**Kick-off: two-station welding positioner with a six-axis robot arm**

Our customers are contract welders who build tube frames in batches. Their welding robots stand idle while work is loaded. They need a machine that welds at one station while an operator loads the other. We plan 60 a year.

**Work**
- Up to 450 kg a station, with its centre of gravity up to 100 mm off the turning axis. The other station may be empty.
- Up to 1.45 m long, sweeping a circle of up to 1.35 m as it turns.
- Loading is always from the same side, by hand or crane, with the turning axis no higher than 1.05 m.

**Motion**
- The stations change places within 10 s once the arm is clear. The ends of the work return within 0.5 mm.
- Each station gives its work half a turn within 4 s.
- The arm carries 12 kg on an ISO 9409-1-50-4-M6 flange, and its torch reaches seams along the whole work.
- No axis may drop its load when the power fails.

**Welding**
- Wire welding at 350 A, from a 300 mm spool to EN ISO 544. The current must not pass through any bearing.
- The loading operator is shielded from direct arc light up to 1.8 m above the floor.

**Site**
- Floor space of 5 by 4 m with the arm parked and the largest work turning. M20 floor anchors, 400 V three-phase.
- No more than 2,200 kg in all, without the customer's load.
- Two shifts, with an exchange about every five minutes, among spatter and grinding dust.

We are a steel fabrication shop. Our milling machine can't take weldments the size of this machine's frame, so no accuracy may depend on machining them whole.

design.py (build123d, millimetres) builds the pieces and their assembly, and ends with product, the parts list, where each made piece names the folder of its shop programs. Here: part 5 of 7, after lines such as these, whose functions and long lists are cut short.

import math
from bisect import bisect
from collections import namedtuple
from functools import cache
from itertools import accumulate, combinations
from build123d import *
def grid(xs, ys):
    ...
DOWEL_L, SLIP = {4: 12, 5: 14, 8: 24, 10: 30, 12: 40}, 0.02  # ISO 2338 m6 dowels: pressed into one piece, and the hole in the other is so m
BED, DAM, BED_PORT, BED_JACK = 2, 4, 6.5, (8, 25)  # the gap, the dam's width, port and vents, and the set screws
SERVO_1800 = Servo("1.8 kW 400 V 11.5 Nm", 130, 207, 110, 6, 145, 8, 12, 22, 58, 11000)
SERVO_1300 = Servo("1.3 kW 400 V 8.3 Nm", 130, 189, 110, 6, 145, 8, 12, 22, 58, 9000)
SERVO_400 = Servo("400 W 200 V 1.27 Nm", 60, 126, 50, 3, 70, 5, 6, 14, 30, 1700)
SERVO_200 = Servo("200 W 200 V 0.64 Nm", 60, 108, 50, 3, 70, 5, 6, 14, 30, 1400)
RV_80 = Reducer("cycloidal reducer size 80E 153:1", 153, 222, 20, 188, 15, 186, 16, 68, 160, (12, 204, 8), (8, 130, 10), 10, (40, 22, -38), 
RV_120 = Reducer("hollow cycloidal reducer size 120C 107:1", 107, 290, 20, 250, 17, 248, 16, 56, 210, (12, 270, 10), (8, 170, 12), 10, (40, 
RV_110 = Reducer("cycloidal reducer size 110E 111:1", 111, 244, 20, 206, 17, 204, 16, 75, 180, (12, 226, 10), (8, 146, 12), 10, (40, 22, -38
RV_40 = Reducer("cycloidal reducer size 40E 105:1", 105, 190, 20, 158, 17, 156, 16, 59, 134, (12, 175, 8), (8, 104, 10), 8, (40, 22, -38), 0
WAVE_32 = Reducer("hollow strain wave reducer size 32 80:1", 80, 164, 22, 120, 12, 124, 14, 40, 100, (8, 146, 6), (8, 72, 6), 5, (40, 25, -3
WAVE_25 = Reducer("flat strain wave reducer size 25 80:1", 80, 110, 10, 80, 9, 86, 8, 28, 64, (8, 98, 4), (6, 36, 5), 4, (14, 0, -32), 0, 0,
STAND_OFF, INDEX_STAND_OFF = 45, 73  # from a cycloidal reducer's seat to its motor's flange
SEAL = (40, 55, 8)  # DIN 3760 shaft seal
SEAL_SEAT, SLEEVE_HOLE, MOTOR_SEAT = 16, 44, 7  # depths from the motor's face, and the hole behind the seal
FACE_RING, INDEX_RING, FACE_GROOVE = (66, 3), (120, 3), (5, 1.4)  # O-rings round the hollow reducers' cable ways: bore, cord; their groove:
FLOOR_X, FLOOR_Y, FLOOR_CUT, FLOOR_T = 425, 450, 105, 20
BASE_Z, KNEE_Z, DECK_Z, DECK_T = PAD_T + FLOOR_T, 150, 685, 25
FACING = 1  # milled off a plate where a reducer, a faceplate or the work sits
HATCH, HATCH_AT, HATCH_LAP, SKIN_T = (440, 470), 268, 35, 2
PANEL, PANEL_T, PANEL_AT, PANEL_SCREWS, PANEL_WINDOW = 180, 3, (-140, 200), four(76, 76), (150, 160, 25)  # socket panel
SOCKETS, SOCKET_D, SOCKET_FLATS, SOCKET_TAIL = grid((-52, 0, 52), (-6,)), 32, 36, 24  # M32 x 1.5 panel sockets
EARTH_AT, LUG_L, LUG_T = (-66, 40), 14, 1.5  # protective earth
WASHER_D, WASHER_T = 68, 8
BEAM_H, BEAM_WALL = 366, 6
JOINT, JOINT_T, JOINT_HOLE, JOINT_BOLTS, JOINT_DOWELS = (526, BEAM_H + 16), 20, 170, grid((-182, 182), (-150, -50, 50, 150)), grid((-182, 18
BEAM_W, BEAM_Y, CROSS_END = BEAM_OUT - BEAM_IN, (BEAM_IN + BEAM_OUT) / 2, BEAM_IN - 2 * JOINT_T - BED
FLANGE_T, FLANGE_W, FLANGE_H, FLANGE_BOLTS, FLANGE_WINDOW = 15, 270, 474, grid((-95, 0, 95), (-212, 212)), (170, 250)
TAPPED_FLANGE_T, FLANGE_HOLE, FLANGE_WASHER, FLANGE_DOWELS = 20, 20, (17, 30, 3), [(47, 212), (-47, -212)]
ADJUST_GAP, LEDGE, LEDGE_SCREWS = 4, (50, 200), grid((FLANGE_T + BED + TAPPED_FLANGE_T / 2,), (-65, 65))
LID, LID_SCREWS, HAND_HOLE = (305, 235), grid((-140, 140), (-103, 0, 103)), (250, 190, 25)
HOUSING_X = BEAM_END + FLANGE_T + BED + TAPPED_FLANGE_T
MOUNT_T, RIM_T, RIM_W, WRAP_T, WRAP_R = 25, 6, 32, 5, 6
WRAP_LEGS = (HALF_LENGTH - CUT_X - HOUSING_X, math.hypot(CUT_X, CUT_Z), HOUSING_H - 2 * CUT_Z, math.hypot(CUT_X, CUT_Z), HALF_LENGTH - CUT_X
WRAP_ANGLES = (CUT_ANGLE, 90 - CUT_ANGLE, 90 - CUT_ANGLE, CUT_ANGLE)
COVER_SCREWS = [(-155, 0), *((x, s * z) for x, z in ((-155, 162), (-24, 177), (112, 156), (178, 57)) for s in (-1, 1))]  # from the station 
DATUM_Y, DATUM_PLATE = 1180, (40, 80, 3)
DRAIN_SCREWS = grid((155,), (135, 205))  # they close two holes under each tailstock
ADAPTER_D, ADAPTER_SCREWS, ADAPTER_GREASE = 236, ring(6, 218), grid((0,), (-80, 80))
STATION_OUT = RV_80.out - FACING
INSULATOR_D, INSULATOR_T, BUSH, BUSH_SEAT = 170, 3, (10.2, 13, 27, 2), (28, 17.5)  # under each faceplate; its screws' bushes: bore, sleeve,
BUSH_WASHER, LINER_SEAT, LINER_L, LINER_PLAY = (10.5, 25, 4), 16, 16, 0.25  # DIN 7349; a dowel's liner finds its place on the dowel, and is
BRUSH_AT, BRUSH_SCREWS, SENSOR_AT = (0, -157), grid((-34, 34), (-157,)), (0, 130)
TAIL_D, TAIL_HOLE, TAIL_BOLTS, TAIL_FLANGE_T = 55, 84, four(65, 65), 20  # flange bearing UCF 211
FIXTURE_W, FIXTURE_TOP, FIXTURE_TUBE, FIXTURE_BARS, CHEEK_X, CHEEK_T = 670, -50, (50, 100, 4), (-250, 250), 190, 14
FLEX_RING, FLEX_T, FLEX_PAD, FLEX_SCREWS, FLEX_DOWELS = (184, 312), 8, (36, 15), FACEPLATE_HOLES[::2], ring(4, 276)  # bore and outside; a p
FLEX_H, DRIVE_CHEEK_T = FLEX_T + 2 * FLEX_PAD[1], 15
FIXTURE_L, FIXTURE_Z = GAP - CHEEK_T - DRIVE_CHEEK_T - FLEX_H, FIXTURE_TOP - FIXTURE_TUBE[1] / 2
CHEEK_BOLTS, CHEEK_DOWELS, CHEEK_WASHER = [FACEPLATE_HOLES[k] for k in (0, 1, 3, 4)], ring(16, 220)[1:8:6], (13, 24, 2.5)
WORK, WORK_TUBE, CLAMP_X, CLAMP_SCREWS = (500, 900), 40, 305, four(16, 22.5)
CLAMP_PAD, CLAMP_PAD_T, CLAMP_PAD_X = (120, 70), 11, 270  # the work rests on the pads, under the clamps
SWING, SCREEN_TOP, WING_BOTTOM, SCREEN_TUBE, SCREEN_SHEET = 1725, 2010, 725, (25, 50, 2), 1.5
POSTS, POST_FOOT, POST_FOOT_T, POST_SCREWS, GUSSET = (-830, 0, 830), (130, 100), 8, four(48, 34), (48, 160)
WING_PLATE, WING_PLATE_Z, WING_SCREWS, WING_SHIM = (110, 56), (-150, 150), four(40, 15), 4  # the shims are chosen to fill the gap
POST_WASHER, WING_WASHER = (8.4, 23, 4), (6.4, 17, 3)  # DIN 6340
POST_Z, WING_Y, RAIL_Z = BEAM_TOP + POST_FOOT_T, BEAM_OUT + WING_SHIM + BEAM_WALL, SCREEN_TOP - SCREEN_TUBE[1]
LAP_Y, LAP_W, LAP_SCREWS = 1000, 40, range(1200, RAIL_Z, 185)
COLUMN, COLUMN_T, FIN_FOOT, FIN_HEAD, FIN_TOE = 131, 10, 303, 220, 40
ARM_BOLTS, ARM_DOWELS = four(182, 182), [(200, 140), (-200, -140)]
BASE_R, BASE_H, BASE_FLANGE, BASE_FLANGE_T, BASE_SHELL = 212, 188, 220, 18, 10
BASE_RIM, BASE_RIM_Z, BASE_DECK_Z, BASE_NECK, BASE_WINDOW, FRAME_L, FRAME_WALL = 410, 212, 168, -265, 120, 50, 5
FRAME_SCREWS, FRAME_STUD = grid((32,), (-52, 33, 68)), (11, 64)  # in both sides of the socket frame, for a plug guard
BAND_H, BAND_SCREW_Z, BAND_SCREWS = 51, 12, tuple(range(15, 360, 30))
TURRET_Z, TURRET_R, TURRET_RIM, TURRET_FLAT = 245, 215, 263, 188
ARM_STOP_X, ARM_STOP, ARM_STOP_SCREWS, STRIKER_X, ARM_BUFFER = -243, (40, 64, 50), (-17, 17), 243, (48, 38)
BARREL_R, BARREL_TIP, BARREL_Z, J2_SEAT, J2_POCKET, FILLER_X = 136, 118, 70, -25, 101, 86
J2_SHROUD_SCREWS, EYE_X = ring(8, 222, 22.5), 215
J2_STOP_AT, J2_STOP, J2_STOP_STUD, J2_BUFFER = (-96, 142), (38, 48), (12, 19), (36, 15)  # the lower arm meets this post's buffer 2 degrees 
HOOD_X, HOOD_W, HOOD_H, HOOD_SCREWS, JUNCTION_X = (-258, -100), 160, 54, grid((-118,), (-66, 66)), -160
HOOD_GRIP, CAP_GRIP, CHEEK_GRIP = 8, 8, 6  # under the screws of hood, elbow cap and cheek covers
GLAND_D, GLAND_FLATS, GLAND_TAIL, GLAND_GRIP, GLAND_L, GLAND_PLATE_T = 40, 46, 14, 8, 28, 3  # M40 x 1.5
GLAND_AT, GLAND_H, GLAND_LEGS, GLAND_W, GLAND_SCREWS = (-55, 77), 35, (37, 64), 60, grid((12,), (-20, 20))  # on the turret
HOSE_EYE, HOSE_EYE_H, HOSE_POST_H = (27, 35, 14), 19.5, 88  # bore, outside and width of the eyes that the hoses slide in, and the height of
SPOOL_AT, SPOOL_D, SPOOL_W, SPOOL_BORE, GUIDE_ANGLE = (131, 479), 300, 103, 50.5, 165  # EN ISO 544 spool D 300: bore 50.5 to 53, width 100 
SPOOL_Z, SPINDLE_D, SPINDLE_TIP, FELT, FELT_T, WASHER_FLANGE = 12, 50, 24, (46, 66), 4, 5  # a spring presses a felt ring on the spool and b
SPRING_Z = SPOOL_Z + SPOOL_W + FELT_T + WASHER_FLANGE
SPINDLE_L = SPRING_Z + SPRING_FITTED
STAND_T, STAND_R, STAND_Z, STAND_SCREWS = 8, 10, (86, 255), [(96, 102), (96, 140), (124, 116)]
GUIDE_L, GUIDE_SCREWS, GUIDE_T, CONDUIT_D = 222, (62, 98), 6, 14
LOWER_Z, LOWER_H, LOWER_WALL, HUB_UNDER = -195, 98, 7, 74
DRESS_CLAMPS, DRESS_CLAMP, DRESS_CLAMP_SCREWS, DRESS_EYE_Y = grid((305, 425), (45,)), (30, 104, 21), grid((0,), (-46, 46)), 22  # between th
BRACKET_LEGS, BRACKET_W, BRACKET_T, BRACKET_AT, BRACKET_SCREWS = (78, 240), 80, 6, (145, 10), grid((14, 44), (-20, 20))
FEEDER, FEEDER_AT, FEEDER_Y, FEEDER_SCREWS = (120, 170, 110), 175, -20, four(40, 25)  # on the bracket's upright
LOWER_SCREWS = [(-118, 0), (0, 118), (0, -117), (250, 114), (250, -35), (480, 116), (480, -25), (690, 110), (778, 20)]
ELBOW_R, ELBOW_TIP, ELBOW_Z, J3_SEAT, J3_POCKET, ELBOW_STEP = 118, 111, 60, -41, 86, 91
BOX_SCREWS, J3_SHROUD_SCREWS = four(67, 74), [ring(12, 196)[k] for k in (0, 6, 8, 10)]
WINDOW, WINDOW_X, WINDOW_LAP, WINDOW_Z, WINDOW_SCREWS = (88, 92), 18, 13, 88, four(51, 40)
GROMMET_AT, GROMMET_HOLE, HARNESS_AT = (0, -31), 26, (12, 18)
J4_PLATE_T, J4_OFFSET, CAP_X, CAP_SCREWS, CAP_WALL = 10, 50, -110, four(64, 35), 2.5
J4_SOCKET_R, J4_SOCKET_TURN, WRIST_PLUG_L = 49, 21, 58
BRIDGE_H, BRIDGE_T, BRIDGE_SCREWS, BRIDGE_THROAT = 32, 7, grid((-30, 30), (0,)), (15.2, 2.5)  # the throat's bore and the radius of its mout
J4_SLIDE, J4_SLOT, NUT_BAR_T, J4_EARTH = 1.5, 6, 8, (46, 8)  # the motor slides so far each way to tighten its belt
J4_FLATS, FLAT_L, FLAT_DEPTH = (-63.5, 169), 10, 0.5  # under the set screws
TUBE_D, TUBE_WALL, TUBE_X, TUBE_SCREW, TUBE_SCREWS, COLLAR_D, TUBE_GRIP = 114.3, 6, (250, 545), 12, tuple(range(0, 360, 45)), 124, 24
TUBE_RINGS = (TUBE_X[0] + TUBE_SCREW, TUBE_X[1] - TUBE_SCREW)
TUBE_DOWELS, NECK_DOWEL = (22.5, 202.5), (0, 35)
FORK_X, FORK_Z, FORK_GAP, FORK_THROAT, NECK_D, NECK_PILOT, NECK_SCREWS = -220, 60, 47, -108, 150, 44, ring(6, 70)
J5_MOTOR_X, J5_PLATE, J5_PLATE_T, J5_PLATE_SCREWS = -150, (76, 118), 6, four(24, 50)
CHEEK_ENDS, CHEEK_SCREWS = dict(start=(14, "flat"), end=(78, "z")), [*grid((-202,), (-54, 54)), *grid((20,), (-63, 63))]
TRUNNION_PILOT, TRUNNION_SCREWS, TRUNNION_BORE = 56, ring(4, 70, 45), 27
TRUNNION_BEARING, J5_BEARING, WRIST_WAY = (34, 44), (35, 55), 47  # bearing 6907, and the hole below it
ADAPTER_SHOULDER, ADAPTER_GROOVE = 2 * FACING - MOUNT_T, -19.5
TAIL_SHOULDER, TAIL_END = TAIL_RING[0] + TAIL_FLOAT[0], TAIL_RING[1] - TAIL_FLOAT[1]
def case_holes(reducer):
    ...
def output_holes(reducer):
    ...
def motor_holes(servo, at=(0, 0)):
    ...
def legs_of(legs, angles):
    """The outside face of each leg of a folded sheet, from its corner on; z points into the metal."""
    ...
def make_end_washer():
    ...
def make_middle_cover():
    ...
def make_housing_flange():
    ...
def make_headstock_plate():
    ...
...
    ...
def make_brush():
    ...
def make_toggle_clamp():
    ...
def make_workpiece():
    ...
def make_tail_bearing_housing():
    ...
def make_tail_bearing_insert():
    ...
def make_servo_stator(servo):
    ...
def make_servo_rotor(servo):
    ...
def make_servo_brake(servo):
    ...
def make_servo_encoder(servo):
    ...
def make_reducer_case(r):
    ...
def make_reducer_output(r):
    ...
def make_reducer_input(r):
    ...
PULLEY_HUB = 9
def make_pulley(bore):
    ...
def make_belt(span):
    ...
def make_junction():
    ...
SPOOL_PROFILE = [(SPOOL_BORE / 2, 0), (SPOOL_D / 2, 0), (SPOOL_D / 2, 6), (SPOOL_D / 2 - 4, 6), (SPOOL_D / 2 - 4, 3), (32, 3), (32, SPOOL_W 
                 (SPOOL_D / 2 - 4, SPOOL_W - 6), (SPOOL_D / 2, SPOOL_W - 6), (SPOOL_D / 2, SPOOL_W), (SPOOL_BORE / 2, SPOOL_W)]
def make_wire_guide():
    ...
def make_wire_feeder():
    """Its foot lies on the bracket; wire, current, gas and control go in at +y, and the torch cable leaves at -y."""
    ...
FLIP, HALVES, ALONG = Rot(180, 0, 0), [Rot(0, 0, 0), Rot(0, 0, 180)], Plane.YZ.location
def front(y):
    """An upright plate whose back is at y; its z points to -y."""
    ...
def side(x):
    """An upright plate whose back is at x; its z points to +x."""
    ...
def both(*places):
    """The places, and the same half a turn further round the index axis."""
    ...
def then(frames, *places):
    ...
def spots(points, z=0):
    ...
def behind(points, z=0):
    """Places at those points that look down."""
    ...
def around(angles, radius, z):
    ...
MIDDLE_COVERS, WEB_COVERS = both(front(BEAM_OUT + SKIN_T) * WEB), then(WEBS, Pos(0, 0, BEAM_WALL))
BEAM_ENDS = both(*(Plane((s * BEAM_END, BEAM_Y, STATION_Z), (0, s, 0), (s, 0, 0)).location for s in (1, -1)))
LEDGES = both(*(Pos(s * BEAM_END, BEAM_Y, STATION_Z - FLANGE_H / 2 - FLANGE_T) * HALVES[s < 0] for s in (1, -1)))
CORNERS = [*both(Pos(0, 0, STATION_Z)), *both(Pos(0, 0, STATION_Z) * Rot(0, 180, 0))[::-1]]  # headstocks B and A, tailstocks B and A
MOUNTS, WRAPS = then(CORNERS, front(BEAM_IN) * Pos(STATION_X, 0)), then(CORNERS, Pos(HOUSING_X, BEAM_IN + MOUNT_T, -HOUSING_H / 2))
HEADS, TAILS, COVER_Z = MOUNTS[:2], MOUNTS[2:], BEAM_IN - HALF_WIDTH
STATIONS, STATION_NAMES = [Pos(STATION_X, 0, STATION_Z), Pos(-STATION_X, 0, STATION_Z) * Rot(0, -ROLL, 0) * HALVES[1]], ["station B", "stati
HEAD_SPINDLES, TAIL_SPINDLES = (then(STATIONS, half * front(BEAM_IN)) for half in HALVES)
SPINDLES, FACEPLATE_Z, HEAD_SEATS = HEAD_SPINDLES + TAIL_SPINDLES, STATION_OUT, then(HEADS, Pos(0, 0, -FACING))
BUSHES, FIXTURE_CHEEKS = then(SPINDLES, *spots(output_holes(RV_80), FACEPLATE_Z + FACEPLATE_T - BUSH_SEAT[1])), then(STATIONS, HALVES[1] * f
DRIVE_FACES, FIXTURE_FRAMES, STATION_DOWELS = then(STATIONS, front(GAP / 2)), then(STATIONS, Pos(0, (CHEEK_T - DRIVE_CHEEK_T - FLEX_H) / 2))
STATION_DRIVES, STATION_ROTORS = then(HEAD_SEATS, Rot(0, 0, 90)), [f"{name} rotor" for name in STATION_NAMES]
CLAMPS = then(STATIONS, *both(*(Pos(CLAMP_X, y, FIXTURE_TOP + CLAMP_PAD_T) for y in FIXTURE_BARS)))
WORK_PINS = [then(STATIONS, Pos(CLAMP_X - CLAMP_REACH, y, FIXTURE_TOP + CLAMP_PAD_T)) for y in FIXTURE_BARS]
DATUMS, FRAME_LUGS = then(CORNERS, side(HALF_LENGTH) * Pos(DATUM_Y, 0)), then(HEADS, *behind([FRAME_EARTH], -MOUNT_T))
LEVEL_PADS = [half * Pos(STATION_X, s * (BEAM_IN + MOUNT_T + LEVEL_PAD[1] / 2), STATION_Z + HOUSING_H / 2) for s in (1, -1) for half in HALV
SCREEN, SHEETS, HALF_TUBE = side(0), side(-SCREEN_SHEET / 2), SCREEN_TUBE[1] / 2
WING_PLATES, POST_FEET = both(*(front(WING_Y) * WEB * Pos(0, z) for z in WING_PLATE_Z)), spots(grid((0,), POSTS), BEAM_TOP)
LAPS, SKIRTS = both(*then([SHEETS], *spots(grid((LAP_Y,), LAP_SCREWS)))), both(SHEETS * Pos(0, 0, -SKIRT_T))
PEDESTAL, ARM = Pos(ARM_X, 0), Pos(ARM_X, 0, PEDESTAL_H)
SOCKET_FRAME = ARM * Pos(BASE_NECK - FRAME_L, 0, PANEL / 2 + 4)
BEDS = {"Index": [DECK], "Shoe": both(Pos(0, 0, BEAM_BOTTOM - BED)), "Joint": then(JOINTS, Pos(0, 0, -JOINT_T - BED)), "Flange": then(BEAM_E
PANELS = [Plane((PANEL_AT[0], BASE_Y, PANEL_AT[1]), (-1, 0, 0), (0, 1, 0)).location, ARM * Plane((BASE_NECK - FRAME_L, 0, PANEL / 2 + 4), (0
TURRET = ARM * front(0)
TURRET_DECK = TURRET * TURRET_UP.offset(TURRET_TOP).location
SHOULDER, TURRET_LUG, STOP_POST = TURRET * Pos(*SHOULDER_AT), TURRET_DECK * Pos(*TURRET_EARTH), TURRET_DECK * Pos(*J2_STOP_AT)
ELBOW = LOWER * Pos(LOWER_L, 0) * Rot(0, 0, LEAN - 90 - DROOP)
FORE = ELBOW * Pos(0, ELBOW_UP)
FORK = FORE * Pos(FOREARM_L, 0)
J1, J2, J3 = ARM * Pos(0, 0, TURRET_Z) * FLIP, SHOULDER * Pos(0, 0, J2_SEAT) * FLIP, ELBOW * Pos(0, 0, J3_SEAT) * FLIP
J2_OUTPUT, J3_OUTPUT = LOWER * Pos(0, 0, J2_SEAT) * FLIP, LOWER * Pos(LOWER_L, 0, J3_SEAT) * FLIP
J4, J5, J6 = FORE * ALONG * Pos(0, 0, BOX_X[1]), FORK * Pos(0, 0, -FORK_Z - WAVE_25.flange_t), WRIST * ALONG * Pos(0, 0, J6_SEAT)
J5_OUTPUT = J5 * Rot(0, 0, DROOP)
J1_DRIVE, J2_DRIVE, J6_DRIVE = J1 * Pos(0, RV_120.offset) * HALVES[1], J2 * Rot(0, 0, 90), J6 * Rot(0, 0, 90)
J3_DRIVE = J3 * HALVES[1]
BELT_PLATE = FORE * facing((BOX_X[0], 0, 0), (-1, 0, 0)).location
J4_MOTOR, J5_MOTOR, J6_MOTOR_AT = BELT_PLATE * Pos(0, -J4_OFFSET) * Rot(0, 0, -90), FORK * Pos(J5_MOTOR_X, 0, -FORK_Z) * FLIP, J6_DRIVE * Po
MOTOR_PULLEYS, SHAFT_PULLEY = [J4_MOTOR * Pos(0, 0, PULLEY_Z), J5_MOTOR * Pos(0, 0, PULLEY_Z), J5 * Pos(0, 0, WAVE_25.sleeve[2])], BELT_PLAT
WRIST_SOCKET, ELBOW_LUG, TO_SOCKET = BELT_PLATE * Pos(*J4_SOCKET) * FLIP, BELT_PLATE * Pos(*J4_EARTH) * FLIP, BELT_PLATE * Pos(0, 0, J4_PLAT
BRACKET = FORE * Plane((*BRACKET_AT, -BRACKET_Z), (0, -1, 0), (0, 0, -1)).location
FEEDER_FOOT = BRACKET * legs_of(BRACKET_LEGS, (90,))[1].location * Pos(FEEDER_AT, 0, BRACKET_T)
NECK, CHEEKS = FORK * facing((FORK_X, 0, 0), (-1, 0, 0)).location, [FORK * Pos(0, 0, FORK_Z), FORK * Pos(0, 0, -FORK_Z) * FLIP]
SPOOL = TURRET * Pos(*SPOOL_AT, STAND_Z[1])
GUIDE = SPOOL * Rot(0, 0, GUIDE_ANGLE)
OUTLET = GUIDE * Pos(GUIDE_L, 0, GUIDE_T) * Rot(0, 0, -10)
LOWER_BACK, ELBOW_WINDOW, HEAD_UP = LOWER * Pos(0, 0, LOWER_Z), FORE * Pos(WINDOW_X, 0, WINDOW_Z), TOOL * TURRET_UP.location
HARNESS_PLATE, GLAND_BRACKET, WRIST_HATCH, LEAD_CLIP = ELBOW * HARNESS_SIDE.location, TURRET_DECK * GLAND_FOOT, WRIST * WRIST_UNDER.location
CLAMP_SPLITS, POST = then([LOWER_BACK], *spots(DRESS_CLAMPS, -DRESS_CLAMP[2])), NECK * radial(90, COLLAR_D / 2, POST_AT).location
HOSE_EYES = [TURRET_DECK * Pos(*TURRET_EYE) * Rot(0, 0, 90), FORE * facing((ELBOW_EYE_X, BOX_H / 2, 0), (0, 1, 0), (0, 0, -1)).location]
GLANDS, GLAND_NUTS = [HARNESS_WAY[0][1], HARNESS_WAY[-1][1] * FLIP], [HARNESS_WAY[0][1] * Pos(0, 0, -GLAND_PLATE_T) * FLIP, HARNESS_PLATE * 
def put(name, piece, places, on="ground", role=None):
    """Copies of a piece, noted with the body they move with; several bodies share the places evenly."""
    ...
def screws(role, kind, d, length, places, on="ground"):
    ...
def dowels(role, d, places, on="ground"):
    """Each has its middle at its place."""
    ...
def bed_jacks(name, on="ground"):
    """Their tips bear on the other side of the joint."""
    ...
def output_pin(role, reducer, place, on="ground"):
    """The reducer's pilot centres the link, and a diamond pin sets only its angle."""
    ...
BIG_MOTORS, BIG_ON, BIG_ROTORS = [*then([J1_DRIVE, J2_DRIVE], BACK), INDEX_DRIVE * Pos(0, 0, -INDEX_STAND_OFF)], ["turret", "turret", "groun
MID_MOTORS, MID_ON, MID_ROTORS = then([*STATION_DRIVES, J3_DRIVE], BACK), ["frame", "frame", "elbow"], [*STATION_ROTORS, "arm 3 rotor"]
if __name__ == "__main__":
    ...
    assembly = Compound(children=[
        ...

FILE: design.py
        *put("Middle cover", make_middle_cover(), MIDDLE_COVERS, "frame", "side cover"),  # Middle cover
        *screws("middle cover", "Button screw", 6, 10, then(MIDDLE_COVERS, *behind(LID_SCREWS)), "frame"),  # Button screw M6x10
        *put("Middle cover", make_middle_cover(), WEB_COVERS, "frame", "web cover"),  # Middle cover
        *screws("web cover screw", "Button screw", 6, 10, then(WEB_COVERS, *spots(LID_SCREWS, SKIN_T)), "frame"),  # Button screw M6x10
        *screws("jack", "Bolt", 12, 50, then(LEDGES, *behind(LEDGE_SCREWS, FLANGE_T + ADJUST_GAP - 50)), "frame"),  # Bolt M12x50
        *put("Nut M12", make_nut(12, 18, 10.8), then(LEDGES, *behind(LEDGE_SCREWS)), "frame"),  # Nut M12
        *put("Housing flange", make_housing_flange(), then(CORNERS, side(HOUSING_X - TAPPED_FLANGE_T) * Pos(BEAM_Y, 0)), "frame"),  # Housing flange
        *put("Washer M16", make_ring(*FLANGE_WASHER[:2], 0, FLANGE_WASHER[2]), then(BEAM_ENDS, *behind(FLANGE_BOLTS)), "frame"),  # Washer M16
        *put("Flange dam", make_dam(BEDDINGS["Flange"]), BEDS["Flange"], "frame"),  # Flange dam
        *put("Flange bed", make_bed(BEDDINGS["Flange"]), BEDS["Flange"], "frame"),  # Flange bed
        *bed_jacks("Flange", "frame"),  # Set screw M8x25
        *screws("flange", "Screw", 16, 50, then(BEAM_ENDS, *behind(FLANGE_BOLTS, -FLANGE_WASHER[2])), "frame"),  # Screw M16x50
        *dowels("flange dowel", 10, then(BEAM_ENDS, *behind(FLANGE_DOWELS, FLANGE_T + BED / 2)), "frame"),  # Dowel 10x30
        *put("Headstock plate", make_headstock_plate(), HEADS, "frame"),  # Headstock plate
        *put("Tailstock plate", make_tailstock_plate(), TAILS, "frame"),  # Tailstock plate
        *put("Headstock wrap", make_headstock_wrap(), WRAPS[:2], "frame", "wrap"),  # Headstock wrap
        *put("Tailstock wrap", make_tailstock_wrap(), WRAPS[2:], "frame", "wrap"),  # Tailstock wrap
        *screws("drain", "Screw", 6, 8, then(WRAPS[2:], *then([legs_of(WRAP_LEGS, WRAP_ANGLES)[4].location], *behind(DRAIN_SCREWS))), "frame"),  # Screw M6x8
        *put("Housing rim", make_housing_rim(), then(MOUNTS, Pos(0, 0, COVER_Z + SKIN_T)), "frame"),  # Housing rim
        *put("Housing cover", make_housing_cover(), then(MOUNTS, Pos(0, 0, COVER_Z)), "frame"),  # Housing cover
        *screws("housing cover", "Button screw", 6, 10, then(MOUNTS, *behind(COVER_SCREWS, COVER_Z)), "frame"),  # Button screw M6x10
        *put("Datum plate", make_datum_plate(), DATUMS, "frame"),  # Datum plate
        *put("Level pad", make_level_pad(), LEVEL_PADS, "frame"),  # Level pad
        *put("Datum pin", make_datum_pin(), then(DATUMS, Pos(0, 0, DATUM_PLATE[2])), "frame"),  # Datum pin
        *put("Nut M8", make_nut(8, 13, 6.8), then(DATUMS, Pos(0, 0, -WRAP_T) * FLIP), "frame"),  # Nut M8
        *put("Earth lug", make_earth_lug(), FRAME_LUGS, "frame", "frame lug"),  # Earth lug
        *screws("frame earth", "Screw", 6, 12, then(FRAME_LUGS, Pos(0, 0, LUG_T)), "frame"),  # Screw M6x12
        *put("Reducer 80 case", make_reducer_case(RV_80), HEAD_SEATS, "frame"),  # Reducer 80 case
        *put("Reducer 80 output", make_reducer_output(RV_80), then(HEAD_SPINDLES, Pos(0, 0, -FACING)), STATION_NAMES),  # Reducer 80 output
        *put("Reducer 80 input", make_reducer_input(RV_80), STATION_DRIVES, STATION_ROTORS),  # Reducer 80 input
        *put("O-ring 185", make_o_ring(RV_80.spigot), then(HEAD_SEATS, Pos(0, 0, -9), Pos(0, 0, ADAPTER_GROOVE)), "frame"),  # O-ring 185
        *screws("station reducer", "Screw", 8, 40, then(HEAD_SEATS, *spots(case_holes(RV_80), RV_80.flange_t)), "frame"),  # Screw M8x40
        *put("Motor adapter", make_motor_adapter(), HEAD_SEATS, "frame"),  # Motor adapter
        *screws("adapter", "Screw", 8, 40, then(HEAD_SEATS, *behind(ADAPTER_SCREWS, -STAND_OFF)), "frame"),  # Screw M8x40
        *put("Shaft seal", make_ring(*SEAL[:2], SEAL_SEAT - SEAL[2], SEAL_SEAT), MID_MOTORS + BIG_MOTORS, MID_ON + BIG_ON),  # Shaft seal
        *put("Servo 1300 stator", make_servo_stator(SERVO_1300), MID_MOTORS, MID_ON),  # Servo 1300 stator
        *put("Servo 1300 rotor", make_servo_rotor(SERVO_1300), MID_MOTORS, MID_ROTORS),  # Servo 1300 rotor
        *put("Servo 1300 brake", make_servo_brake(SERVO_1300), MID_MOTORS, MID_ON),  # Servo 1300 brake
        *put("Servo 1300 encoder", make_servo_encoder(SERVO_1300), MID_MOTORS, MID_ON),  # Servo 1300 encoder
        *screws("motor", "Screw", 8, 25, then(MID_MOTORS[:2] + BIG_MOTORS, *behind(motor_holes(SERVO_1300), -SERVO_1300.flange_t)), MID_ON[:2] + BIG_ON),  # Screw M8x25
        *screws("elbow motor", "Screw", 8, 30, then(MID_MOTORS[2:], *behind(motor_holes(SERVO_1300), -SERVO_1300.flange_t)), "elbow"),  # Screw M8x30
        *put("Proximity switch", make_turned(SWITCH_PROFILE), then(HEADS, Pos(*SENSOR_AT, FACEPLATE_Z - 11)), "frame", "home switch"),  # Proximity switch
        *put("Switch nut", make_nut(12, 18, 6), then(HEADS, Pos(*SENSOR_AT)), "frame", "home switch nut"),  # Switch nut
        *screws("home flag", "Screw", 8, 12, then(HEAD_SPINDLES, *behind([SENSOR_AT], FACEPLATE_Z)), STATION_NAMES),  # Screw M8x12
        *put("Tail bearing housing", make_tail_bearing_housing(), TAILS, "frame"),  # Tail bearing housing
        *put("Tail bearing insert", make_tail_bearing_insert(), TAIL_SPINDLES, STATION_NAMES),  # Tail bearing insert
        *screws("tail bearing", "Screw", 16, 40, then(TAILS, *behind(TAIL_BOLTS, -MOUNT_T - TAIL_FLANGE_T)), "frame"),  # Screw M16x40
        *put("Tail shaft", make_tail_shaft(), TAIL_SPINDLES, STATION_NAMES),  # Tail shaft
        *put("End washer", make_end_washer(), then(TAIL_SPINDLES, Pos(0, 0, TAIL_END) * FLIP), STATION_NAMES, "tail washer"),  # End washer
        *screws("tail", "Sunk screw", 12, 30, then(TAIL_SPINDLES, Pos(0, 0, TAIL_END - WASHER_T) * FLIP), STATION_NAMES),  # Sunk screw M12x30
        *put("Brush holder", make_brush_holder(), then(MOUNTS, Pos(*BRUSH_AT)), "frame"),  # Brush holder
        *put("Brush", make_brush(), then(MOUNTS, Pos(*BRUSH_AT)), "frame"),  # Brush
        *screws("brush", "Screw", 6, 20, then(MOUNTS, *behind(BRUSH_SCREWS, -MOUNT_T - 8)), "frame"),  # Screw M6x20
        *put("Faceplate", make_faceplate(), then(SPINDLES, Pos(0, 0, FACEPLATE_Z)), STATION_NAMES * 2),  # Faceplate
        *put("Faceplate insulator", make_faceplate_insulator(), then(SPINDLES, Pos(0, 0, STATION_OUT)), STATION_NAMES * 2),  # Faceplate insulator
        *put("Insulating bush", make_turned(BUSH_PROFILE), BUSHES, STATION_NAMES * 2),  # Insulating bush
        *put("Thick washer M10", make_ring(*BUSH_WASHER[:2], 0, BUSH_WASHER[2]), then(BUSHES, Pos(0, 0, BUSH[3])), STATION_NAMES * 2),  # Thick washer M10
        *screws("faceplate", "Screw", 10, 30, then(BUSHES, Pos(0, 0, BUSH[3] + BUSH_WASHER[2])), STATION_NAMES * 2),  # Screw M10x30
        *dowels("faceplate dowel", RV_80.dowel, STATION_DOWELS, STATION_NAMES * 2),  # Dowel 10x30
        *put("Dowel liner", make_ring(RV_80.dowel + SLIP, LINER_SEAT - LINER_PLAY, 0, LINER_L), then(STATION_DOWELS, Pos(0, 0, INSULATOR_T)), STATION_NAMES * 2),  # Dowel liner
        *put("Fixture rail", make_fixture_rail(), then(FIXTURE_FRAMES, *both(Pos((FIXTURE_W - FIXTURE_TUBE[0]) / 2, FIXTURE_L / 2, FIXTURE_Z) * Rot(0, 0, -90))), STATION_NAMES),  # Fixture rail
        *put("Fixture end", make_fixture_end(), then(FIXTURE_FRAMES, *both(Pos(-FIXTURE_W / 2, (FIXTURE_L - FIXTURE_TUBE[0]) / 2, FIXTURE_Z))), STATION_NAMES),  # Fixture end
        *put("Fixture bar", make_fixture_bar(), then(STATIONS, *spots(grid((FIXTURE_TUBE[0] - FIXTURE_W / 2,), FIXTURE_BARS), FIXTURE_Z)), STATION_NAMES),  # Fixture bar
        *put("Clamp pad", make_clamp_pad(), CLAMPS, STATION_NAMES),  # Clamp pad
        *put("Fixture cheek", make_fixture_cheek(), FIXTURE_CHEEKS, STATION_NAMES),  # Fixture cheek
        *dowels("fixture dowel", 10, then(FIXTURE_CHEEKS, *spots(CHEEK_DOWELS, CHEEK_T - DOWEL_L[10] / 2)), STATION_NAMES),  # Dowel 10x30
        *put("Washer M12", make_ring(*CHEEK_WASHER[:2], 0, CHEEK_WASHER[2]), then(FIXTURE_CHEEKS, *spots(CHEEK_BOLTS, CHEEK_T)), STATION_NAMES),  # Washer M12
        *screws("fixture", "Screw", 12, 40, then(FIXTURE_CHEEKS, *spots(CHEEK_BOLTS, CHEEK_T + CHEEK_WASHER[2])), STATION_NAMES),  # Screw M12x40
        *put("Drive cheek", make_drive_cheek(), then(DRIVE_FACES, Pos(0, 0, FLEX_H)), STATION_NAMES),  # Drive cheek
        *put("Flex ring", make_flex_ring(), then(DRIVE_FACES, Pos(0, 0, FLEX_PAD[1])), STATION_NAMES),  # Flex ring
        *put("Flex pad", make_flex_pad(), then(DRIVE_FACES, *both(Pos(0, 0, FLEX_H - FLEX_PAD[1]) * Rot(0, 0, 90))), STATION_NAMES, "cheek pad"),  # Flex pad
        *dowels("cheek dowel", 12, then(DRIVE_FACES, *behind(FLEX_DOWELS[1::2], FLEX_H + DRIVE_CHEEK_T - 2 - DOWEL_L[12] / 2)), STATION_NAMES),  # Dowel 12x40
        *screws("drive cheek", "Screw", 12, 35, then(DRIVE_FACES, *behind(FLEX_SCREWS[1::2], FLEX_PAD[1])), STATION_NAMES),  # Screw M12x35
        *put("Flex pad", make_flex_pad(), then(DRIVE_FACES, *HALVES), STATION_NAMES, "faceplate pad"),  # Flex pad
        *dowels("flex dowel", 12, then(DRIVE_FACES, *spots(FLEX_DOWELS[::2], FLEX_PAD[1] + FLEX_T - DOWEL_L[12] / 2)), STATION_NAMES),  # Dowel 12x40
        *screws("flex ring", "Screw", 12, 45, then(DRIVE_FACES, *spots(FLEX_SCREWS[::2], FLEX_PAD[1] + FLEX_T)), STATION_NAMES),  # Screw M12x45
        *put("Round work pin", make_work_pin(), WORK_PINS[0], STATION_NAMES, "work pin"),  # Round work pin
        *put("Flattened work pin", make_work_pin(5), WORK_PINS[1], STATION_NAMES, "work pin"),  # Flattened work pin
        *put("Workpiece", make_workpiece(), then(STATIONS, Pos(0, 0, FIXTURE_TOP + CLAMP_PAD_T)), STATION_NAMES),  # Workpiece
        *put("Toggle clamp", make_toggle_clamp(), CLAMPS, STATION_NAMES),  # Toggle clamp
        *screws("clamp", "Screw", 8, 12, then(CLAMPS, *spots(CLAMP_SCREWS, 3)), STATION_NAMES),  # Screw M8x12
        *put("Screen rail", make_screen_rail(), SCREEN * Pos(-SWING, RAIL_Z + HALF_TUBE), "frame"),  # Screen rail

        *put("Screen post", make_screen_post(), [SCREEN * Pos(y, POST_Z) * Rot(0, 0, 90) for y in POSTS], "frame"),  # Screen post
        *put("Wing inner post", make_wing_inner_post(), both(SCREEN * Pos(WING_Y + HALF_TUBE, WING_BOTTOM) * Rot(0, 0, 90)), "frame"),  # Wing inner post
        *put("Wing outer post", make_wing_outer_post(), both(SCREEN * Pos(SWING - HALF_TUBE, SCREEN_TOP) * Rot(0, 0, -90)), "frame"),  # Wing outer post
        *put("Wing rail", make_wing_rail(), both(SCREEN * Pos(SWING, WING_BOTTOM + HALF_TUBE) * Rot(0, 0, 180)), "frame"),  # Wing rail
        *put("Screen middle sheet", make_screen_middle_sheet(), both(SHEETS * Pos(HALF_TUBE, RAIL_Z)), "frame"),  # Screen middle sheet
        *put("Screen lap sheet", make_screen_lap_sheet(), both(SHEETS * Pos(POSTS[2] + HALF_TUBE, RAIL_Z, SCREEN_SHEET)), "frame"),  # Screen lap sheet
        *put("Screen side sheet", make_screen_side_sheet(), both(SHEETS * Pos(LAP_Y - LAP_W / 2, RAIL_Z)), "frame"),  # Screen side sheet
        *screws("lap", "Button screw", 6, 12, then(LAPS, Pos(0, 0, 2 * SCREEN_SHEET)), "frame"),  # Button screw M6x12
        *put("Nut M6", make_nut(6, 10, 5.2), then(LAPS, FLIP), "frame", "lap nut"),  # Nut M6
        *put("Middle skirt", make_skirt(HALF_TUBE, POSTS[2] - HALF_TUBE, [(y, POST_FOOT[1]) for y in POSTS[1:]]), SKIRTS, "frame"),  # Middle skirt
        *put("Side skirt", make_skirt(POSTS[2] + HALF_TUBE, WING_Y, [(POSTS[2], POST_FOOT[1]), (CROSS_END + JOINT_T + BED / 2, 2 * JOINT_T + BED)]), SKIRTS, "frame"),  # Side skirt
        *put("Wing skirt", make_wing_skirt(), both(SCREEN * Pos(0, 0, SCREEN_TUBE[0] / 2)), "frame"),  # Wing skirt
        *put("Wing sheet", make_wing_sheet(), both(SHEETS * Pos(WING_Y + SCREEN_TUBE[1], RAIL_Z)), "frame"),  # Wing sheet
        *put("Post foot", make_post_foot(), POST_FEET, "frame"),  # Post foot
        *put("Post gusset", make_post_gusset(), then(spots(grid((0,), POSTS), POST_Z), *both(front(BEAM_WALL / 2) * Pos(SCREEN_TUBE[0] / 2, 0))), "frame"),  # Post gusset
        *put("Wing plate", make_wing_plate(), WING_PLATES, "frame"),  # Wing plate
        *put("Wing shim", make_wing_shim(), then(WING_PLATES, Pos(0, 0, BEAM_WALL)), "frame"),  # Wing shim
        *put("Thick washer M8", make_ring(*POST_WASHER[:2], 0, POST_WASHER[2]), then(POST_FEET, *spots(POST_SCREWS, POST_FOOT_T)), "frame"),  # Thick washer M8
        *screws("post", "Screw", 8, 20, then(POST_FEET, *spots(POST_SCREWS, POST_FOOT_T + POST_WASHER[2])), "frame"),  # Screw M8x20
        *put("Thick washer M6", make_ring(*WING_WASHER[:2], 0, WING_WASHER[2]), then(WING_PLATES, *behind(WING_SCREWS)), "frame", "wing washer"),  # Thick washer M6
        *screws("wing", "Button screw", 6, 20, then(WING_PLATES, *behind(WING_SCREWS, -WING_WASHER[2])), "frame"),  # Button screw M6x20
        *put("Pedestal floor", make_pedestal_floor(), PEDESTAL),  # Pedestal floor
        *put("Pedestal wall", make_pedestal_wall(), then([PEDESTAL], *both(front(COLUMN) * Pos(0, FLOOR_T)))),  # Pedestal wall
        *put("Pedestal web", make_pedestal_web(), then([PEDESTAL], *both(side(COLUMN - COLUMN_T) * Pos(0, FLOOR_T)))),  # Pedestal web
        *put("Pedestal fin", make_pedestal_fin(), then([PEDESTAL], *both(*(side(x) * Pos(0, FLOOR_T) for x in (COLUMN - COLUMN_T, -COLUMN))))),  # Pedestal fin
        *put("Pedestal top", make_pedestal_top(), ARM * Pos(0, 0, -BED - DECK_T)),  # Pedestal top
        *put("Arm dam", make_dam(BEDDINGS["Arm"]), BEDS["Arm"]),  # Arm dam
        *put("Arm bed", make_bed(BEDDINGS["Arm"]), BEDS["Arm"]),  # Arm bed
        *bed_jacks("Arm"),  # Set screw M8x25
        *put("Arm base", make_arm_base(), ARM),  # Arm base
        *screws("arm", "Screw", 16, 45, then([ARM], *spots(ARM_BOLTS, BASE_FLANGE_T))),  # Screw M16x45
        *dowels("arm dowel", 12, then([ARM], *spots(ARM_DOWELS, -BED / 2))),  # Dowel 12x40
        *put("Trunk liner", make_trunk_liner(), ARM * Pos(0, 0, TURRET_Z - RV_120.out - 0.2)),  # Trunk liner
        *put("Base band", make_base_band(), ARM * Pos(0, 0, BASE_H + 1)),  # Base band
        *screws("band", "Button screw", 5, 10, then([ARM], *around(BAND_SCREWS, BASE_RIM / 2 + SKIN_T + 0.1, BASE_H + 1 + BAND_SCREW_Z))),  # Button screw M5x10
        *put("Socket frame", make_socket_frame(), SOCKET_FRAME),  # Socket frame
        *screws("socket frame", "Button screw", 4, 6, then([SOCKET_FRAME], *on_frame(FRAME_SCREWS))),  # Button screw M4x6
        *screws("frame stud", "Button screw", 8, 10, then([SOCKET_FRAME], *on_frame([FRAME_STUD]))),  # Button screw M8x10
        *screws("arm panel", "Screw", 6, 65, then(PANELS[1:], *spots(PANEL_SCREWS, PANEL_T))),  # Screw M6x65
        *put("Arm stop", make_arm_stop(), ARM * Pos(ARM_STOP_X, 0, BASE_H)),  # Arm stop
        *screws("arm stop", "Screw", 12, 55, then([ARM], *spots(grid((ARM_STOP_X,), ARM_STOP_SCREWS), BASE_H + ARM_STOP[2] - 13))),  # Screw M12x55
        *put("Reducer 120 case", make_reducer_case(RV_120), J1, "turret"),  # Reducer 120 case
        *put("Reducer 120 output", make_reducer_output(RV_120), J1),  # Reducer 120 output
        *put("Reducer 120 input", make_reducer_input(RV_120), J1_DRIVE, "arm 1 rotor"),  # Reducer 120 input
        *put("O-ring 247", make_o_ring(RV_120.spigot), J1 * Pos(0, 0, -9), "turret"),  # O-ring 247
        *screws("arm 1 case", "Screw", 10, 35, then([J1], *spots(case_holes(RV_120), RV_120.flange_t)), "turret"),  # Screw M10x35
        *screws("arm 1 output", "Screw", 12, 45, then([J1], *spots(output_holes(RV_120), TURRET_Z - BASE_DECK_Z + 1))),  # Screw M12x45
        *output_pin("arm 1 dowel", RV_120, J1),  # Diamond pin 10x30
        *put("Turret", make_turret(), TURRET, "turret"),  # Turret
        *put("Trunk insert", make_trunk_insert(), ARM * Pos(0, 0, TURRET_Z + RV_120.spigot_l + 1), "turret"),  # Trunk insert
        *put("O-ring 66", make_face_ring(*FACE_RING), J1 * Pos(0, 0, -RV_120.spigot_l - (1 + FACE_GROOVE[1]) / 2), "turret"),  # O-ring 66
        *put("Arm buffer", make_turned(ARM_BUFFER_PROFILE), J1 * Pos(STRIKER_X, 0), "turret"),  # Arm buffer
        *screws("turret striker", "Screw", 16, 60, J1 * Pos(STRIKER_X, 0, ARM_BUFFER[1]), "turret"),  # Screw M16x60
        *put("Lifting eye M12", make_eye_bolt(12, 54, 30, 30, 53, 20.5), TURRET * TURRET_UP.location * Pos(EYE_X, 0, EYE_Y), "turret"),  # Lifting eye M12
        *put("Servo 1800 stator", make_servo_stator(SERVO_1800), BIG_MOTORS, BIG_ON),  # Servo 1800 stator
        *put("Servo 1800 rotor", make_servo_rotor(SERVO_1800), BIG_MOTORS, BIG_ROTORS),  # Servo 1800 rotor
        *put("Servo 1800 brake", make_servo_brake(SERVO_1800), BIG_MOTORS, BIG_ON),  # Servo 1800 brake
        *put("Servo 1800 encoder", make_servo_encoder(SERVO_1800), BIG_MOTORS, BIG_ON),  # Servo 1800 encoder
        *put("Shoulder shroud", make_shoulder_shroud(), SHOULDER * Pos(0, 0, BARREL_Z), "turret"),  # Shoulder shroud
        *screws("shoulder shroud", "Button screw", 5, 10, then([SHOULDER], *spots(J2_SHROUD_SCREWS, BARREL_Z + SKIN_T)), "turret"),  # Button screw M5x10
        *put("Grease filler", make_turned(FILLER_PROFILE), SHOULDER * Pos(FILLER_X, 0, J2_SEAT + STAND_OFF), "turret"),  # Grease filler
        *put("Harness junction", make_junction(), TURRET_DECK * Pos(JUNCTION_X, 0), "turret"),  # Harness junction
        *screws("junction", "Screw", 5, 12, then([TURRET_DECK], *spots(grid((JUNCTION_X,), (-45, 45)), 4)), "turret"),  # Screw M5x12
        *put("Earth lug", make_earth_lug(), TURRET_LUG, "turret", "turret lug"),  # Earth lug
        *screws("turret earth", "Screw", 6, 12, TURRET_LUG * Pos(0, 0, LUG_T), "turret"),  # Screw M6x12
        *put("Harness hood", make_harness_hood(), TURRET_DECK, "turret"),  # Harness hood
        *put("Hood screw sleeve", make_limiter(5, HOOD_GRIP), then([TURRET_DECK], *spots(HOOD_SCREWS)), "turret"),  # Hood screw sleeve
        *screws("hood", "Screw", 5, 16, then([TURRET_DECK], *spots(HOOD_SCREWS, HOOD_GRIP)), "turret"),  # Screw M5x16
        *put("Shoulder stop", make_shoulder_stop(), STOP_POST, "turret"),  # Shoulder stop
        *put("Shoulder buffer", make_shoulder_buffer(), STOP_POST * Pos(0, 0, J2_STOP[1]), "turret"),  # Shoulder buffer
        *put("Gland bracket", make_gland_bracket(), GLAND_BRACKET, "turret"),  # Gland bracket
        *screws("gland bracket", "Screw", 6, 12, then([GLAND_BRACKET], *spots(GLAND_SCREWS, GLAND_PLATE_T)), "turret"),  # Screw M6x12
        *put("Harness gland", make_harness_gland(), GLANDS, ["turret", "elbow"]),  # Harness gland
        *put("Gland nut", make_nut(GLAND_D, GLAND_FLATS, 5), GLAND_NUTS, ["turret", "elbow"]),  # Gland nut
        *put("Hose eye", make_hose_eye(HOSE_EYE_H, 8, 8), HOSE_EYES, ["turret", "elbow"]),  # Hose eye
        *put("Spool stand", make_spool_stand(), TURRET * STAND_PLACE.location, "turret"),  # Spool stand
        *screws("stand", "Screw", 8, 20, then([TURRET_DECK], *spots([(x, -z) for x, z in STAND_SCREWS], STAND_T)), "turret"),  # Screw M8x20
        *put("Spool spindle", make_spool_spindle(), SPOOL, "turret"),  # Spool spindle
        *screws("spindle", "Screw", 12, 30, SPOOL * Pos(0, 0, -STAND_T) * FLIP, "turret"),  # Screw M12x30
        *put("Spool drum", make_turned(SPOOL_PROFILE), SPOOL * Pos(0, 0, SPOOL_Z), "spool"),  # Spool drum
        *put("Spool felt", make_ring(*FELT, 0, FELT_T), SPOOL * Pos(0, 0, SPOOL_Z + SPOOL_W), "turret"),  # Spool felt
        *put("Brake washer", make_brake_washer(), SPOOL * Pos(0, 0, SPRING_Z), "turret"),  # Brake washer
        *put("Spool spring", make_spool_spring(), SPOOL * Pos(0, 0, SPRING_Z), "turret"),  # Spool spring
        *put("End washer", make_end_washer(), SPOOL * Pos(0, 0, SPINDLE_L), "turret", "spool washer"),  # End washer
        *screws("spool", "Sunk screw", 12, 30, SPOOL * Pos(0, 0, SPINDLE_L + WASHER_T), "turret"),  # Sunk screw M12x30
        *put("Guide arm", make_guide_arm(), GUIDE, "turret"),  # Guide arm
        *screws("guide arm", "Button screw", 6, 12, then([GUIDE], *spots(grid(GUIDE_SCREWS, (0,)), GUIDE_T)), "turret"),  # Button screw M6x12
        *put("Wire guide", make_wire_guide(), OUTLET, "turret"),  # Wire guide
        *screws("guide", "Screw", 8, 16, GUIDE * Pos(GUIDE_L, 0) * FLIP, "turret"),  # Screw M8x16
        *put("Reducer 110 case", make_reducer_case(RV_110), J2, "turret"),  # Reducer 110 case
        *put("Reducer 110 output", make_reducer_output(RV_110), J2_OUTPUT, "lower arm"),  # Reducer 110 output
        *put("Reducer 110 input", make_reducer_input(RV_110), J2_DRIVE, "arm 2 rotor"),  # Reducer 110 input
        *put("O-ring 203", make_o_ring(RV_110.spigot), J2 * Pos(0, 0, -9), "turret"),  # O-ring 203
        *screws("arm 2 case", "Screw", 10, 35, then([J2], *spots(case_holes(RV_110), RV_110.flange_t)), "turret"),  # Screw M10x35
        *put("Lower arm", make_lower_arm(), LOWER_BACK, "lower arm"),  # Lower arm
        *screws("arm 2 output", "Screw", 12, 45, then([J2_OUTPUT], *spots(output_holes(RV_110), J2_SEAT - LOWER_Z - HUB_UNDER)), "lower arm"),  # Screw M12x45
        *screws("arm 3 output", "Screw", 10, 40, then([J3_OUTPUT], *spots(output_holes(RV_40), J3_SEAT - LOWER_Z - HUB_UNDER)), "lower arm"),  # Screw M10x40
        *output_pin("arm 2 dowel", RV_110, J2_OUTPUT, "lower arm"),  # Diamond pin 10x30
        *output_pin("arm 3 dowel", RV_40, J3_OUTPUT, "lower arm"),  # Diamond pin 8x24
        *put("Lower arm cover", make_lower_arm_cover(), LOWER_BACK * Pos(0, 0, -SKIN_T), "lower arm"),  # Lower arm cover
        *put("Elbow hub cover", make_elbow_hub_cover(), LOWER_BACK * Pos(0, 0, -SKIN_T), "lower arm"),  # Elbow hub cover
        *put("Harness clamp", make_harness_clamp(), CLAMP_SPLITS, "lower arm", "clamp foot"),  # Harness clamp
        *put("Harness clamp", make_harness_clamp(), then(CLAMP_SPLITS, Rot(0, 180, 0)), "lower arm", "clamp cap"),  # Harness clamp
        *screws("harness clamp", "Screw", 6, 50, then(CLAMP_SPLITS, *behind(DRESS_CLAMP_SCREWS, -DRESS_CLAMP[2])), "lower arm"),  # Screw M6x50
        *screws("lower cover", "Button screw", 5, 10, then([LOWER_BACK], *behind(LOWER_SCREWS, -SKIN_T)), "lower arm"),  # Button screw M5x10
        *put("Reducer 40 case", make_reducer_case(RV_40), J3, "elbow"),  # Reducer 40 case
        *put("Reducer 40 output", make_reducer_output(RV_40), J3_OUTPUT, "lower arm"),  # Reducer 40 output
        *put("Reducer 40 input", make_reducer_input(RV_40), J3_DRIVE, "arm 3 rotor"),  # Reducer 40 input
        *put("O-ring 155", make_o_ring(RV_40.spigot), J3 * Pos(0, 0, -9), "elbow"),  # O-ring 155
        *screws("arm 3 case", "Screw", 8, 40, then([J3], *spots(case_holes(RV_40), RV_40.flange_t)), "elbow"),  # Screw M8x40
        *put("Elbow housing", make_elbow_housing(), ELBOW, "elbow"),  # Elbow housing
        *put("Hose bracket", make_hose_bracket(), BRACKET, "elbow"),  # Hose bracket
        *screws("bracket", "Screw", 6, 16, then([BRACKET], *spots(BRACKET_SCREWS, BRACKET_T)), "elbow"),  # Screw M6x16
        *put("Wire feeder", make_wire_feeder(), FEEDER_FOOT, "elbow"),  # Wire feeder
        *screws("feeder", "Screw", 6, 16, then([FEEDER_FOOT], *behind(FEEDER_SCREWS, -BRACKET_T)), "elbow"),  # Screw M6x16
        *put("Elbow shroud", make_elbow_shroud(), ELBOW * Pos(0, 0, ELBOW_Z), "elbow"),  # Elbow shroud
        *screws("elbow shroud", "Button screw", 5, 10, then([ELBOW], *spots(J3_SHROUD_SCREWS, ELBOW_Z + SKIN_T)), "elbow"),  # Button screw M5x10
        *put("Elbow cover", make_elbow_cover(), ELBOW_WINDOW, "elbow"),  # Elbow cover
        *put("Motor grommet", make_grommet(GROMMET_HOLE), ELBOW_WINDOW * Pos(*GROMMET_AT), "elbow"),  # Motor grommet
        *screws("elbow cover", "Button screw", 4, 8, then([ELBOW_WINDOW], *spots(WINDOW_SCREWS, SKIN_T)), "elbow"),  # Button screw M4x8
        *put("Harness plate", make_harness_plate(), HARNESS_PLATE, "elbow"),  # Harness plate
        *screws("harness plate", "Button screw", 4, 10, then([HARNESS_PLATE], *spots(WINDOW_SCREWS, GLAND_PLATE_T)), "elbow"),  # Button screw M4x10
        *put("Wave 32 case", make_reducer_case(WAVE_32), J4, "elbow"),  # Wave 32 case
        *put("Wave 32 output", make_reducer_output(WAVE_32), J4, "forearm"),  # Wave 32 output
        *put("Wave 32 input", make_reducer_input(WAVE_32), J4, "arm 4 wave"),  # Wave 32 input
        *screws("arm 4 case", "Screw", 6, 35, then([J4], *spots(case_holes(WAVE_32), WAVE_32.flange_t)), "elbow"),  # Screw M6x35
        *put("Hollow shaft", make_hollow_shaft(), FORE * ALONG, "arm 4 wave"),  # Hollow shaft
        *screws("wave", "Set screw", 5, 8, then([J4], *around([0], WAVE_32.sleeve[1] / 2 - FLAT_DEPTH + 8, WAVE_32.sleeve[2] + 8)), "arm 4 wave"),  # Set screw M5x8
        *put("Belt plate", make_belt_plate(), BELT_PLATE, "elbow"),  # Belt plate
        *screws("belt plate", "Screw", 5, 20, then([BELT_PLATE], *spots(BOX_SCREWS, J4_PLATE_T)), "elbow"),  # Screw M5x20
        *put("Bearing 6805 outer", make_ring(29, 37, 0, 7), BELT_PLATE * Pos(0, 0, J4_PLATE_T - 7), "elbow"),  # Bearing 6805 outer
        *put("Bearing 6805 inner", make_ring(25, 28.8, 0, 7), BELT_PLATE * Pos(0, 0, J4_PLATE_T - 7), "arm 4 wave"),  # Bearing 6805 inner
        *put("Servo 400 stator", make_servo_stator(SERVO_400), J4_MOTOR, "elbow"),  # Servo 400 stator
        *put("Servo 400 rotor", make_servo_rotor(SERVO_400), J4_MOTOR, "arm 4 rotor"),  # Servo 400 rotor
        *put("Servo 400 brake", make_servo_brake(SERVO_400), J4_MOTOR, "elbow"),  # Servo 400 brake
        *put("Servo 400 encoder", make_servo_encoder(SERVO_400), J4_MOTOR, "elbow"),  # Servo 400 encoder
        *put("Nut bar", make_nut_bar(), then([J4_MOTOR * Pos(0, 0, -SERVO_400.flange_t - NUT_BAR_T)], Rot(0, 0, 90), Rot(0, 0, -90)), "elbow"),  # Nut bar
        *put("Washer M5", make_ring(5.3, 10, 0, 1), then([J4_MOTOR], *spots(motor_holes(SERVO_400), J4_PLATE_T)), "elbow"),  # Washer M5
        *screws("arm 4 motor", "Screw", 5, 25, then([J4_MOTOR], *spots(motor_holes(SERVO_400), J4_PLATE_T + 1)), "elbow"),  # Screw M5x25
        *put("Wrist socket", make_turned(SOCKET_PROFILE), WRIST_SOCKET, "elbow"),  # Wrist socket
        *put("Socket nut", make_nut(SOCKET_D, SOCKET_FLATS, 5), WRIST_SOCKET * FLIP * Pos(0, 0, J4_PLATE_T), "elbow", "wrist socket nut"),  # Socket nut
        *put("Wrist plug", make_turned(WRIST_PLUG), WRIST_SOCKET, "elbow"),  # Wrist plug
        *put("Earth lug", make_earth_lug(), ELBOW_LUG, "elbow", "elbow lug"),  # Earth lug
        *screws("elbow earth", "Screw", 6, 10, ELBOW_LUG * Pos(0, 0, LUG_T), "elbow"),  # Screw M6x10
        *put("Pulley 14", make_pulley(14), MOTOR_PULLEYS, ["arm 4 rotor", "arm 5 rotor", "arm 5 wave"]),  # Pulley 14
        *screws("pulley", "Set screw", 4, 10, then(MOTOR_PULLEYS, *around([180], 17, PULLEY_HUB / 2)), ["arm 4 rotor", "arm 5 rotor", "arm 5 wave"]),  # Set screw M4x10
        *put("Pulley 25", make_pulley(25), SHAFT_PULLEY, "arm 4 wave"),  # Pulley 25
        *screws("shaft pulley", "Set screw", 4, 5, then([SHAFT_PULLEY], *around([180], WAVE_32.sleeve[1] / 2 - FLAT_DEPTH + 5, PULLEY_HUB / 2)), "arm 4 wave"),  # Set screw M4x5
        *put("Forearm belt", make_belt(J4_OFFSET), SHAFT_PULLEY * Rot(0, 0, 90), "elbow"),  # Forearm belt
        *put("Elbow cap", make_elbow_cap(), FORE, "elbow"),  # Elbow cap
        *put("Cap screw sleeve", make_limiter(4, CAP_GRIP), then([BELT_PLATE], *spots(CAP_SCREWS, J4_PLATE_T)), "elbow"),  # Cap screw sleeve
        *screws("elbow cap", "Screw", 4, 16, then([BELT_PLATE], *spots(CAP_SCREWS, J4_PLATE_T + CAP_GRIP)), "elbow"),  # Screw M4x16
        *put("Tube hub", make_tube_hub(), J4 * Pos(0, 0, WAVE_32.out), "forearm"),  # Tube hub
        *put("Cable sleeve", make_cable_sleeve(), FORE * ALONG, "forearm"),  # Cable sleeve
        *put("Sleeve bridge", make_sleeve_bridge(), BELT_PLATE * Pos(0, 0, J4_PLATE_T), "elbow"),  # Sleeve bridge
        *put("Bridge screw sleeve", make_limiter(4, BRIDGE_H), then([BELT_PLATE], *spots(BRIDGE_SCREWS, J4_PLATE_T)), "elbow"),  # Bridge screw sleeve
        *screws("bridge", "Screw", 4, 40, then([BELT_PLATE], *spots(BRIDGE_SCREWS, J4_PLATE_T + BRIDGE_H)), "elbow"),  # Screw M4x40
        *put("Cable tie", make_cable_tie(), TO_SOCKET * Pos(0, J4_SOCKET_R / 2), "elbow"),  # Cable tie
        *output_pin("arm 4 dowel", WAVE_32, J4, "forearm"),  # Diamond pin 5x14
        *screws("arm 4 output", "Screw", 6, 25, then([J4], *spots(output_holes(WAVE_32), WAVE_32.out + 12)), "forearm"),  # Screw M6x25
        *put("Forearm tube", make_forearm_tube(), FORE * ALONG, "forearm"),  # Forearm tube
        *screws("tube", "Button screw", 6, 16, then([FORE * ALONG], *(p for z in TUBE_RINGS for p in around(TUBE_SCREWS, TUBE_D / 2, z))), "forearm"),  # Button screw M6x16
        *dowels("tube dowel", 5, then([FORE * ALONG], *(p for z in TUBE_RINGS for p in around(TUBE_DOWELS, (TUBE_D - DOWEL_L[5]) / 2, z))), "forearm"),  # Dowel 5x14
        *put("Fork neck", make_fork_neck(), NECK, "forearm"),  # Fork neck
        *screws("neck", "Screw", 6, 30, then([NECK], *spots(NECK_SCREWS, 14)), "forearm"),  # Screw M6x30
        *dowels("neck dowel", 5, [NECK * Pos(*NECK_DOWEL)], "forearm"),  # Dowel 5x14
        *put("Hose post", make_hose_eye(HOSE_POST_H, 10, 18), POST, "forearm"),  # Hose post
        *put("Wrist fork", make_wrist_fork(), FORK, "forearm"),  # Wrist fork
        *put("Wave 25 case", make_reducer_case(WAVE_25), J5, "forearm"),  # Wave 25 case
        *put("Wave 25 output", make_reducer_output(WAVE_25), J5_OUTPUT, "wrist"),  # Wave 25 output
        *put("Wave 25 input", make_reducer_input(WAVE_25), J5, "arm 5 wave"),  # Wave 25 input
        *screws("arm 5 case", "Screw", 4, 20, then([J5], *behind(case_holes(WAVE_25))), "forearm"),  # Screw M4x20
        *put("Tension plate", make_tension_plate(), J5_MOTOR, "forearm"),  # Tension plate
        *screws("tension plate", "Screw", 4, 16, then([J5_MOTOR], *spots(J5_PLATE_SCREWS, J5_PLATE_T)), "forearm"),  # Screw M4x16
        *put("Servo 200 stator", make_servo_stator(SERVO_200), J5_MOTOR, "forearm"),  # Servo 200 stator
        *put("Servo 200 rotor", make_servo_rotor(SERVO_200), J5_MOTOR, "arm 5 rotor"),  # Servo 200 rotor
        *put("Servo 200 brake", make_servo_brake(SERVO_200), J5_MOTOR, "forearm"),  # Servo 200 brake
        *put("Servo 200 encoder", make_servo_encoder(SERVO_200), J5_MOTOR, "forearm"),  # Servo 200 encoder

        *screws("arm 5 motor", "Screw", 5, 12, then([J5_MOTOR], *behind(motor_holes(SERVO_200), -SERVO_200.flange_t)), "forearm"),  # Screw M5x12
        *put("Wrist belt", make_belt(-J5_MOTOR_X), MOTOR_PULLEYS[1], "forearm"),  # Wrist belt
        *put("Cheek cover", make_cheek_cover(), CHEEKS, "forearm"),  # Cheek cover
        *put("Cheek screw sleeve", make_limiter(4, CHEEK_GRIP), then(CHEEKS, *spots(CHEEK_SCREWS)), "forearm"),  # Cheek screw sleeve
        *screws("cheek", "Screw", 4, 16, then(CHEEKS, *spots(CHEEK_SCREWS, CHEEK_GRIP)), "forearm"),  # Screw M4x16
        *put("Trunnion", make_trunnion(), FORK, "forearm"),  # Trunnion
        *screws("trunnion", "Screw", 5, 16, then([FORK], *spots(TRUNNION_SCREWS, FORK_Z + 6)), "forearm"),  # Screw M5x16
        *put("Bearing 6907 inner", make_ring(J5_BEARING[0], 42, *TRUNNION_BEARING), FORK, "forearm"),  # Bearing 6907 inner
